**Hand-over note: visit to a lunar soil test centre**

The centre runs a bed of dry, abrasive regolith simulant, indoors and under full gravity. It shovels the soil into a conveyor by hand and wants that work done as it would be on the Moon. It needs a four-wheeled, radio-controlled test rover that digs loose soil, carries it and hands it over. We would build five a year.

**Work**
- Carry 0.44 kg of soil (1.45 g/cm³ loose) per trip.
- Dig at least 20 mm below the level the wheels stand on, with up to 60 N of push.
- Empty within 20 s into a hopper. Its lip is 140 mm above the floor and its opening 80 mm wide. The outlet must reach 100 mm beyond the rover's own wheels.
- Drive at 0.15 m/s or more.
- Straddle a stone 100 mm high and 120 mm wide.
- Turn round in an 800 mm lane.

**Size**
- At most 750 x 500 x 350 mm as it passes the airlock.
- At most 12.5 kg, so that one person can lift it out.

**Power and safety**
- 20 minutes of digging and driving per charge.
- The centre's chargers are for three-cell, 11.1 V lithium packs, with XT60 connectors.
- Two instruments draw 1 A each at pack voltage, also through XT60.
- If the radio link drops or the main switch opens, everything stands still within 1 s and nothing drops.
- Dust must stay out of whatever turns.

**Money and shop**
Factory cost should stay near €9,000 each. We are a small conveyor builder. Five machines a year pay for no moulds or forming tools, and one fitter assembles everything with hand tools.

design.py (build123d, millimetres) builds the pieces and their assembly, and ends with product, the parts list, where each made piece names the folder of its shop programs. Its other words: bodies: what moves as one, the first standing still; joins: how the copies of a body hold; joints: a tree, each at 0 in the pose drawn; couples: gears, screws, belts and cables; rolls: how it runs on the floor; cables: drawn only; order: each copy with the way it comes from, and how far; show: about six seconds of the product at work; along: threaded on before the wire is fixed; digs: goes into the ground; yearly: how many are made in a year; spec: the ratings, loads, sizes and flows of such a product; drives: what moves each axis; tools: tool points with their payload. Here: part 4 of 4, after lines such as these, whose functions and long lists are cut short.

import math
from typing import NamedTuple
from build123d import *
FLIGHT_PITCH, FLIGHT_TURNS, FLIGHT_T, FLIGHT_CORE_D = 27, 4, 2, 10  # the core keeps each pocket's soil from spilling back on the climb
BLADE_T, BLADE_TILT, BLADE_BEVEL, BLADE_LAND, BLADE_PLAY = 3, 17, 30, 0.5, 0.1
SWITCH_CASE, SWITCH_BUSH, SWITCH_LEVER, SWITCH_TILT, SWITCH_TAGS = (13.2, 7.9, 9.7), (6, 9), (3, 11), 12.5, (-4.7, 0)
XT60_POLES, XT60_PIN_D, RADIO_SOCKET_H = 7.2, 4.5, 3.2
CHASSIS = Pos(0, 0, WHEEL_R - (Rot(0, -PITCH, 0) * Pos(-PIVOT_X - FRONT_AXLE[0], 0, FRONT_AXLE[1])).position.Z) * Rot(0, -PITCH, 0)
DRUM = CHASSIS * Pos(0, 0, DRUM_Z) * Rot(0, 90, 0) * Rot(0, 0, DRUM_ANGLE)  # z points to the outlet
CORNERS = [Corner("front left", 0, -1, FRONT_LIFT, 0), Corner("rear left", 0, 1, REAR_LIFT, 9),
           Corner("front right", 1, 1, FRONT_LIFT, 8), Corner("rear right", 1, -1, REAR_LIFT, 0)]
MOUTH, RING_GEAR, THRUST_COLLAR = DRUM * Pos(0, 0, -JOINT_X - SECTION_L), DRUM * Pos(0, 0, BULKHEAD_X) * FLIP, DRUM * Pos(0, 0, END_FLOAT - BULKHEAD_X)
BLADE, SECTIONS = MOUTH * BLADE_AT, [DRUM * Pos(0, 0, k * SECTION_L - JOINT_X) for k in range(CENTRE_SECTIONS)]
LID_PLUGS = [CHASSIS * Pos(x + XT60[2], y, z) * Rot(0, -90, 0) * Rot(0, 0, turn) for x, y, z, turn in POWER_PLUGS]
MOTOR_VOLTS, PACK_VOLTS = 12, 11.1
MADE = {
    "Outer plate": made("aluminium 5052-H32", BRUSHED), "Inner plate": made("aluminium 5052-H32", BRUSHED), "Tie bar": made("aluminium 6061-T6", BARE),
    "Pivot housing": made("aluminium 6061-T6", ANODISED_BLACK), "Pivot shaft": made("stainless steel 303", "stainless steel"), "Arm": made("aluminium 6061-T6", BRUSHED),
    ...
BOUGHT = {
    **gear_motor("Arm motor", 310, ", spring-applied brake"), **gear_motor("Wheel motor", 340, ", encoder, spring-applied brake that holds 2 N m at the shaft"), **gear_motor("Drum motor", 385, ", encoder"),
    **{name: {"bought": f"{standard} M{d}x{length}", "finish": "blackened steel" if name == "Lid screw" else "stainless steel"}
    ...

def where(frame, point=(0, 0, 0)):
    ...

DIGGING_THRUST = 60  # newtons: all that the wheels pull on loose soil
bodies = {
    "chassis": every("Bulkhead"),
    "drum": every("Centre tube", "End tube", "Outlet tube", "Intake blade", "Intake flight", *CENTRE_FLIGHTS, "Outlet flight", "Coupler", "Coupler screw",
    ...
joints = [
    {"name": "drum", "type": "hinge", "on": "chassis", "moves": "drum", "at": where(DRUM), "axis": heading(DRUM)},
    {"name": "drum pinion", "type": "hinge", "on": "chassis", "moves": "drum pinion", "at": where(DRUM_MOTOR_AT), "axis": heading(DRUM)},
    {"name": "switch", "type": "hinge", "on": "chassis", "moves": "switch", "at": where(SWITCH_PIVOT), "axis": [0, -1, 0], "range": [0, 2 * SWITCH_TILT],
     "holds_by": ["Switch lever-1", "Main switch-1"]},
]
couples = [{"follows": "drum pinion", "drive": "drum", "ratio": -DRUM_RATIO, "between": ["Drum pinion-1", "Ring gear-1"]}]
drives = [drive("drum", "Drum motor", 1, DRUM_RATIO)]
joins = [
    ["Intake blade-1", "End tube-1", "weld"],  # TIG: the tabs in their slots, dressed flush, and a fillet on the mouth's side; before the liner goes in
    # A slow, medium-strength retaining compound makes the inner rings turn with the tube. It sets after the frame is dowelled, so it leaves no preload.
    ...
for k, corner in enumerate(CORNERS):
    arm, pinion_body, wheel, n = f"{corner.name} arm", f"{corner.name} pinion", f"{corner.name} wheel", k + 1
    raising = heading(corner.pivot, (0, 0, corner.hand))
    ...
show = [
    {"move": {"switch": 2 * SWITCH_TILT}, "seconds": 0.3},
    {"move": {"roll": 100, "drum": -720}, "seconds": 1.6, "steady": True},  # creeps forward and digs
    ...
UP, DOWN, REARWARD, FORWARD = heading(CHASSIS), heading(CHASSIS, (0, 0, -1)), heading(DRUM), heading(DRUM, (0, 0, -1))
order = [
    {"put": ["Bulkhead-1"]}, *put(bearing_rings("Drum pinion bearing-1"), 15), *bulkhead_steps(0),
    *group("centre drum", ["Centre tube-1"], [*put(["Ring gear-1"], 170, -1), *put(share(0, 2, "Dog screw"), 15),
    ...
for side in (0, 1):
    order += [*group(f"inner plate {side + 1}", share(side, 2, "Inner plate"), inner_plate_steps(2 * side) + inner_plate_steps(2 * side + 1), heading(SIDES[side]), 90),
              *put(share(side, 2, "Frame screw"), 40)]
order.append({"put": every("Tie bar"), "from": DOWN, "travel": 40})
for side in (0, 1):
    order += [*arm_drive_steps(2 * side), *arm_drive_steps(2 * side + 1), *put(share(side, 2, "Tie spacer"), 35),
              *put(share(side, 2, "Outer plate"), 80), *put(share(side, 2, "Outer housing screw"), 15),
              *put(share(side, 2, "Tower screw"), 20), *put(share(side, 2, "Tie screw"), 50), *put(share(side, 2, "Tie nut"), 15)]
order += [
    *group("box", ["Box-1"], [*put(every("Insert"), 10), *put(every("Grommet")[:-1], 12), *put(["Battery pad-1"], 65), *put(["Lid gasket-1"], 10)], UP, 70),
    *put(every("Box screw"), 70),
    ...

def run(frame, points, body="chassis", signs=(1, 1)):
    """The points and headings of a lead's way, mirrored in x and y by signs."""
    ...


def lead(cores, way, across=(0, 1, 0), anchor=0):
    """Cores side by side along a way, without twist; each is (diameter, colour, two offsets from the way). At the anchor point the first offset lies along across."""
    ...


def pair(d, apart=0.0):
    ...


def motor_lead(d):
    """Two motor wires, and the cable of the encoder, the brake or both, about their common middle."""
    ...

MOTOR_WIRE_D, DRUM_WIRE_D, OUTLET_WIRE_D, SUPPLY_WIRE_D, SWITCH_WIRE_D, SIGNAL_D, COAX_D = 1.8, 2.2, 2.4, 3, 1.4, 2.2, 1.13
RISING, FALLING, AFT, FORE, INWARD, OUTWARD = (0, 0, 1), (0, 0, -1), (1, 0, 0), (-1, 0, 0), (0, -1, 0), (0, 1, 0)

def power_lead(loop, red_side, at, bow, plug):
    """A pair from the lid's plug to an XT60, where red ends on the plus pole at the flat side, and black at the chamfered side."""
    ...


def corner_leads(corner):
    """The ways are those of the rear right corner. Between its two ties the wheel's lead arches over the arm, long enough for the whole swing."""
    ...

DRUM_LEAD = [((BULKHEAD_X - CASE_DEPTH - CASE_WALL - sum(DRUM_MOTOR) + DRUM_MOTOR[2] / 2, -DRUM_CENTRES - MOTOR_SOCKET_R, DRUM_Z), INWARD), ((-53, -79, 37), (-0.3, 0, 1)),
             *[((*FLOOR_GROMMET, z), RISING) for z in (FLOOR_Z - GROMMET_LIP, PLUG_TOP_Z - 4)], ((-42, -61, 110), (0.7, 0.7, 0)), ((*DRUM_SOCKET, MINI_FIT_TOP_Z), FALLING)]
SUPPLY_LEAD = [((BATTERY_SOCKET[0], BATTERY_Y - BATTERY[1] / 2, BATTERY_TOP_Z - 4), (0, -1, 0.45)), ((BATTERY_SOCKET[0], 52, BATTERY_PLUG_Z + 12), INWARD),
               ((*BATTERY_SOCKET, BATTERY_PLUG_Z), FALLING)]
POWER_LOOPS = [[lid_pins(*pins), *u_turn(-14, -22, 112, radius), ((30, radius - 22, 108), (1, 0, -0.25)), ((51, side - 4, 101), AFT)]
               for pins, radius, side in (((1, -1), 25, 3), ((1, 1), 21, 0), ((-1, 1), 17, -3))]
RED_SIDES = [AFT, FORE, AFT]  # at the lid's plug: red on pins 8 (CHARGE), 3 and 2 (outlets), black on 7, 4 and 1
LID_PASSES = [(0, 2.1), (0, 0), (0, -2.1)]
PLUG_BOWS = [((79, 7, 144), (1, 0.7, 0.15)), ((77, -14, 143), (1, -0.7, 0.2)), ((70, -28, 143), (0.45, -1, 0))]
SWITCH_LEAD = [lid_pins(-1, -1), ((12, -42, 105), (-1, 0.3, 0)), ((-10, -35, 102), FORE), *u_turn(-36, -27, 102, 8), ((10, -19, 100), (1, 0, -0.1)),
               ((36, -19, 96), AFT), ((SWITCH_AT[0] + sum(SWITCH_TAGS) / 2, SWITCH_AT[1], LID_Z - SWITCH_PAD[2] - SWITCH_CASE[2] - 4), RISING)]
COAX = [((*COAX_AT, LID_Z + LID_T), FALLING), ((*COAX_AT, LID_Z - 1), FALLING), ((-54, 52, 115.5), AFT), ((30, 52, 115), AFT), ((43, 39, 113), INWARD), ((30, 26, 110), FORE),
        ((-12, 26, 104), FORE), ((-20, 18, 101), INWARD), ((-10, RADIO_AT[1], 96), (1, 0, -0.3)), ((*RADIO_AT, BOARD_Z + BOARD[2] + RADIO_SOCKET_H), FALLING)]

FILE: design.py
# Rails   BAT    3S pack, 11.1 V, 30 A: supply lead (2.5 mm2) to J1, then the 30 A fuse F1, which all of the following pass.
#         CHARGE 12.6 V, 2.5 A from an ordinary 3S charger: J11 and the 5 A fuse F4, straight to the pack, so that the charger reads its voltage and fills it
#                to 4.2 V a cell, where the pack's own board balances it. The lead is live, as a pack's own is, and so ends in a shrouded female plug.
#         VSW    BAT through the 1 A fuse F2 and the main switch (switch lead, J11), 0.3 A: the coils of relays K1 and K2, and the converter U1.
#         VM     BAT through the 30 A DC contact of K1: all drivers and brakes and, through the 5 A fuse F3, the two 1 A outlets on J11.
#                14 A at rated loads, 27 A with every driver at its limit. K2 first charges it through 2.2 ohms, so that K1 closes on no surge.
#         3V3    U1, 1 A: controller and radio U2 (coax to the antenna), PWM expander U3, tilt sensor U4, encoders, angle sensors.
# Arms    4 motors, 0.45 A, limited to 0.9 A: DRV8871 U5 to U8, J2 to J5, red and black 0.5 mm2. Their angle sensors use the same plugs and reach U2's ADC.
# Brakes  8 coils, 0.25 A, each on while its motor runs: 0.5 A fuses F11 to F18, high-side switches Q11 to Q18, J2 to J9. An arm's brake has a two-core
#         cable beside the motor's wires, and its return shares the angle sensor's ground pin. A wheel's brake and encoder share a cable of 6 x 0.05 mm2.
# Wheels  4 motors, 1.2 A, limited to 2.9 A: DRV8871 U9 to U12, J6 to J9, red and black 0.5 mm2; encoder cables to U2's counters.
# Drum    1 motor, 3.5 A, chopped at 8 A by the DRV8701 U13 itself: Q3 to Q6 behind the 10 A fuse F6, J10, red and black 0.75 mm2; encoder cable to U2.
#         U2 cuts the drive for 10 s when the speed stays below three quarters of the set one for 1 s.
# Stop    The main switch drops K1 and K2; U2 drops them too, 0.15 s after the radio link is lost. All spring brakes then close, and K2 lays the
#         2.2 ohms across VM, which brakes wheels and drum through their bridges' diodes. U2 reads VM: if K1 sticks, it keeps the drivers off.
# Plugs   Arm, wheel, drum and lid each have a housing of their own size, so that none goes into another's socket.
# A tie inside each of the box's grommets takes the pull on the leads; a wheel's lead is also tied to the frame and to its arm, and flexes only between these.
# Silicone, which is not drawn, fills the gaps between the cores in the grommets of box and motor covers, and the hole under the antenna
cables = [
    *[core for corner in CORNERS for core in corner_leads(corner)],
    *lead(motor_lead(DRUM_WIRE_D), run(CHASSIS, DRUM_LEAD), AFT),
    *lead(pair(SUPPLY_WIRE_D, XT60_POLES), run(CHASSIS, SUPPLY_LEAD), AFT),
    *[core for way in zip(POWER_LOOPS, RED_SIDES, LID_PASSES, PLUG_BOWS, LID_PLUGS) for core in power_lead(*way)],
    *lead(pair(SWITCH_WIRE_D, -min(SWITCH_TAGS)), run(CHASSIS, SWITCH_LEAD), AFT, anchor=len(SWITCH_LEAD) - 1),
    *lead([(COAX_D, "black", 0, 0)], run(CHASSIS, COAX)),
]

product = {
    "name": "Drum-conveyor lunar test rover",
    "yearly": 5,
    "pieces": {**{name: {"folder": name.lower().replace(" ", "_"), **entry} for name, entry in MADE.items()}, **BOUGHT},
    "bodies": bodies,
    "joins": joins,
    "joints": joints,
    "couples": couples,
    "drives": drives,
    "rolls": {"along": [-1, 0, 0], "wheels": [[f"{c.name} wheel", f"Tread-{k + 1}"] for k, c in enumerate(CORNERS)]},
    "tools": [{"on": "Centre tube-1", "at": where(DRUM), "payload_kg": 0.44}],
    "digs": ["End tube-1", "Intake blade-1", "Intake flight-1"],
    "cables": cables,
    "order": order,
    "show": show,
    "spec": {
        "grams": 11000,
        "volts": PACK_VOLTS,
        "loads": [*[{"joint": axis["joint"], "newton_metres": axis["rated"]} for axis in drives],
                  {"on": "End tube-1", "newtons": DIGGING_THRUST, "way": REARWARD, "at": where(MOUTH)},
                  {"on": "Intake blade-1", "newtons": DIGGING_THRUST, "way": REARWARD, "at": where(BLADE, (BLADE_T, -FLIGHT_CORE_D / 2, 0))}],
    },
}
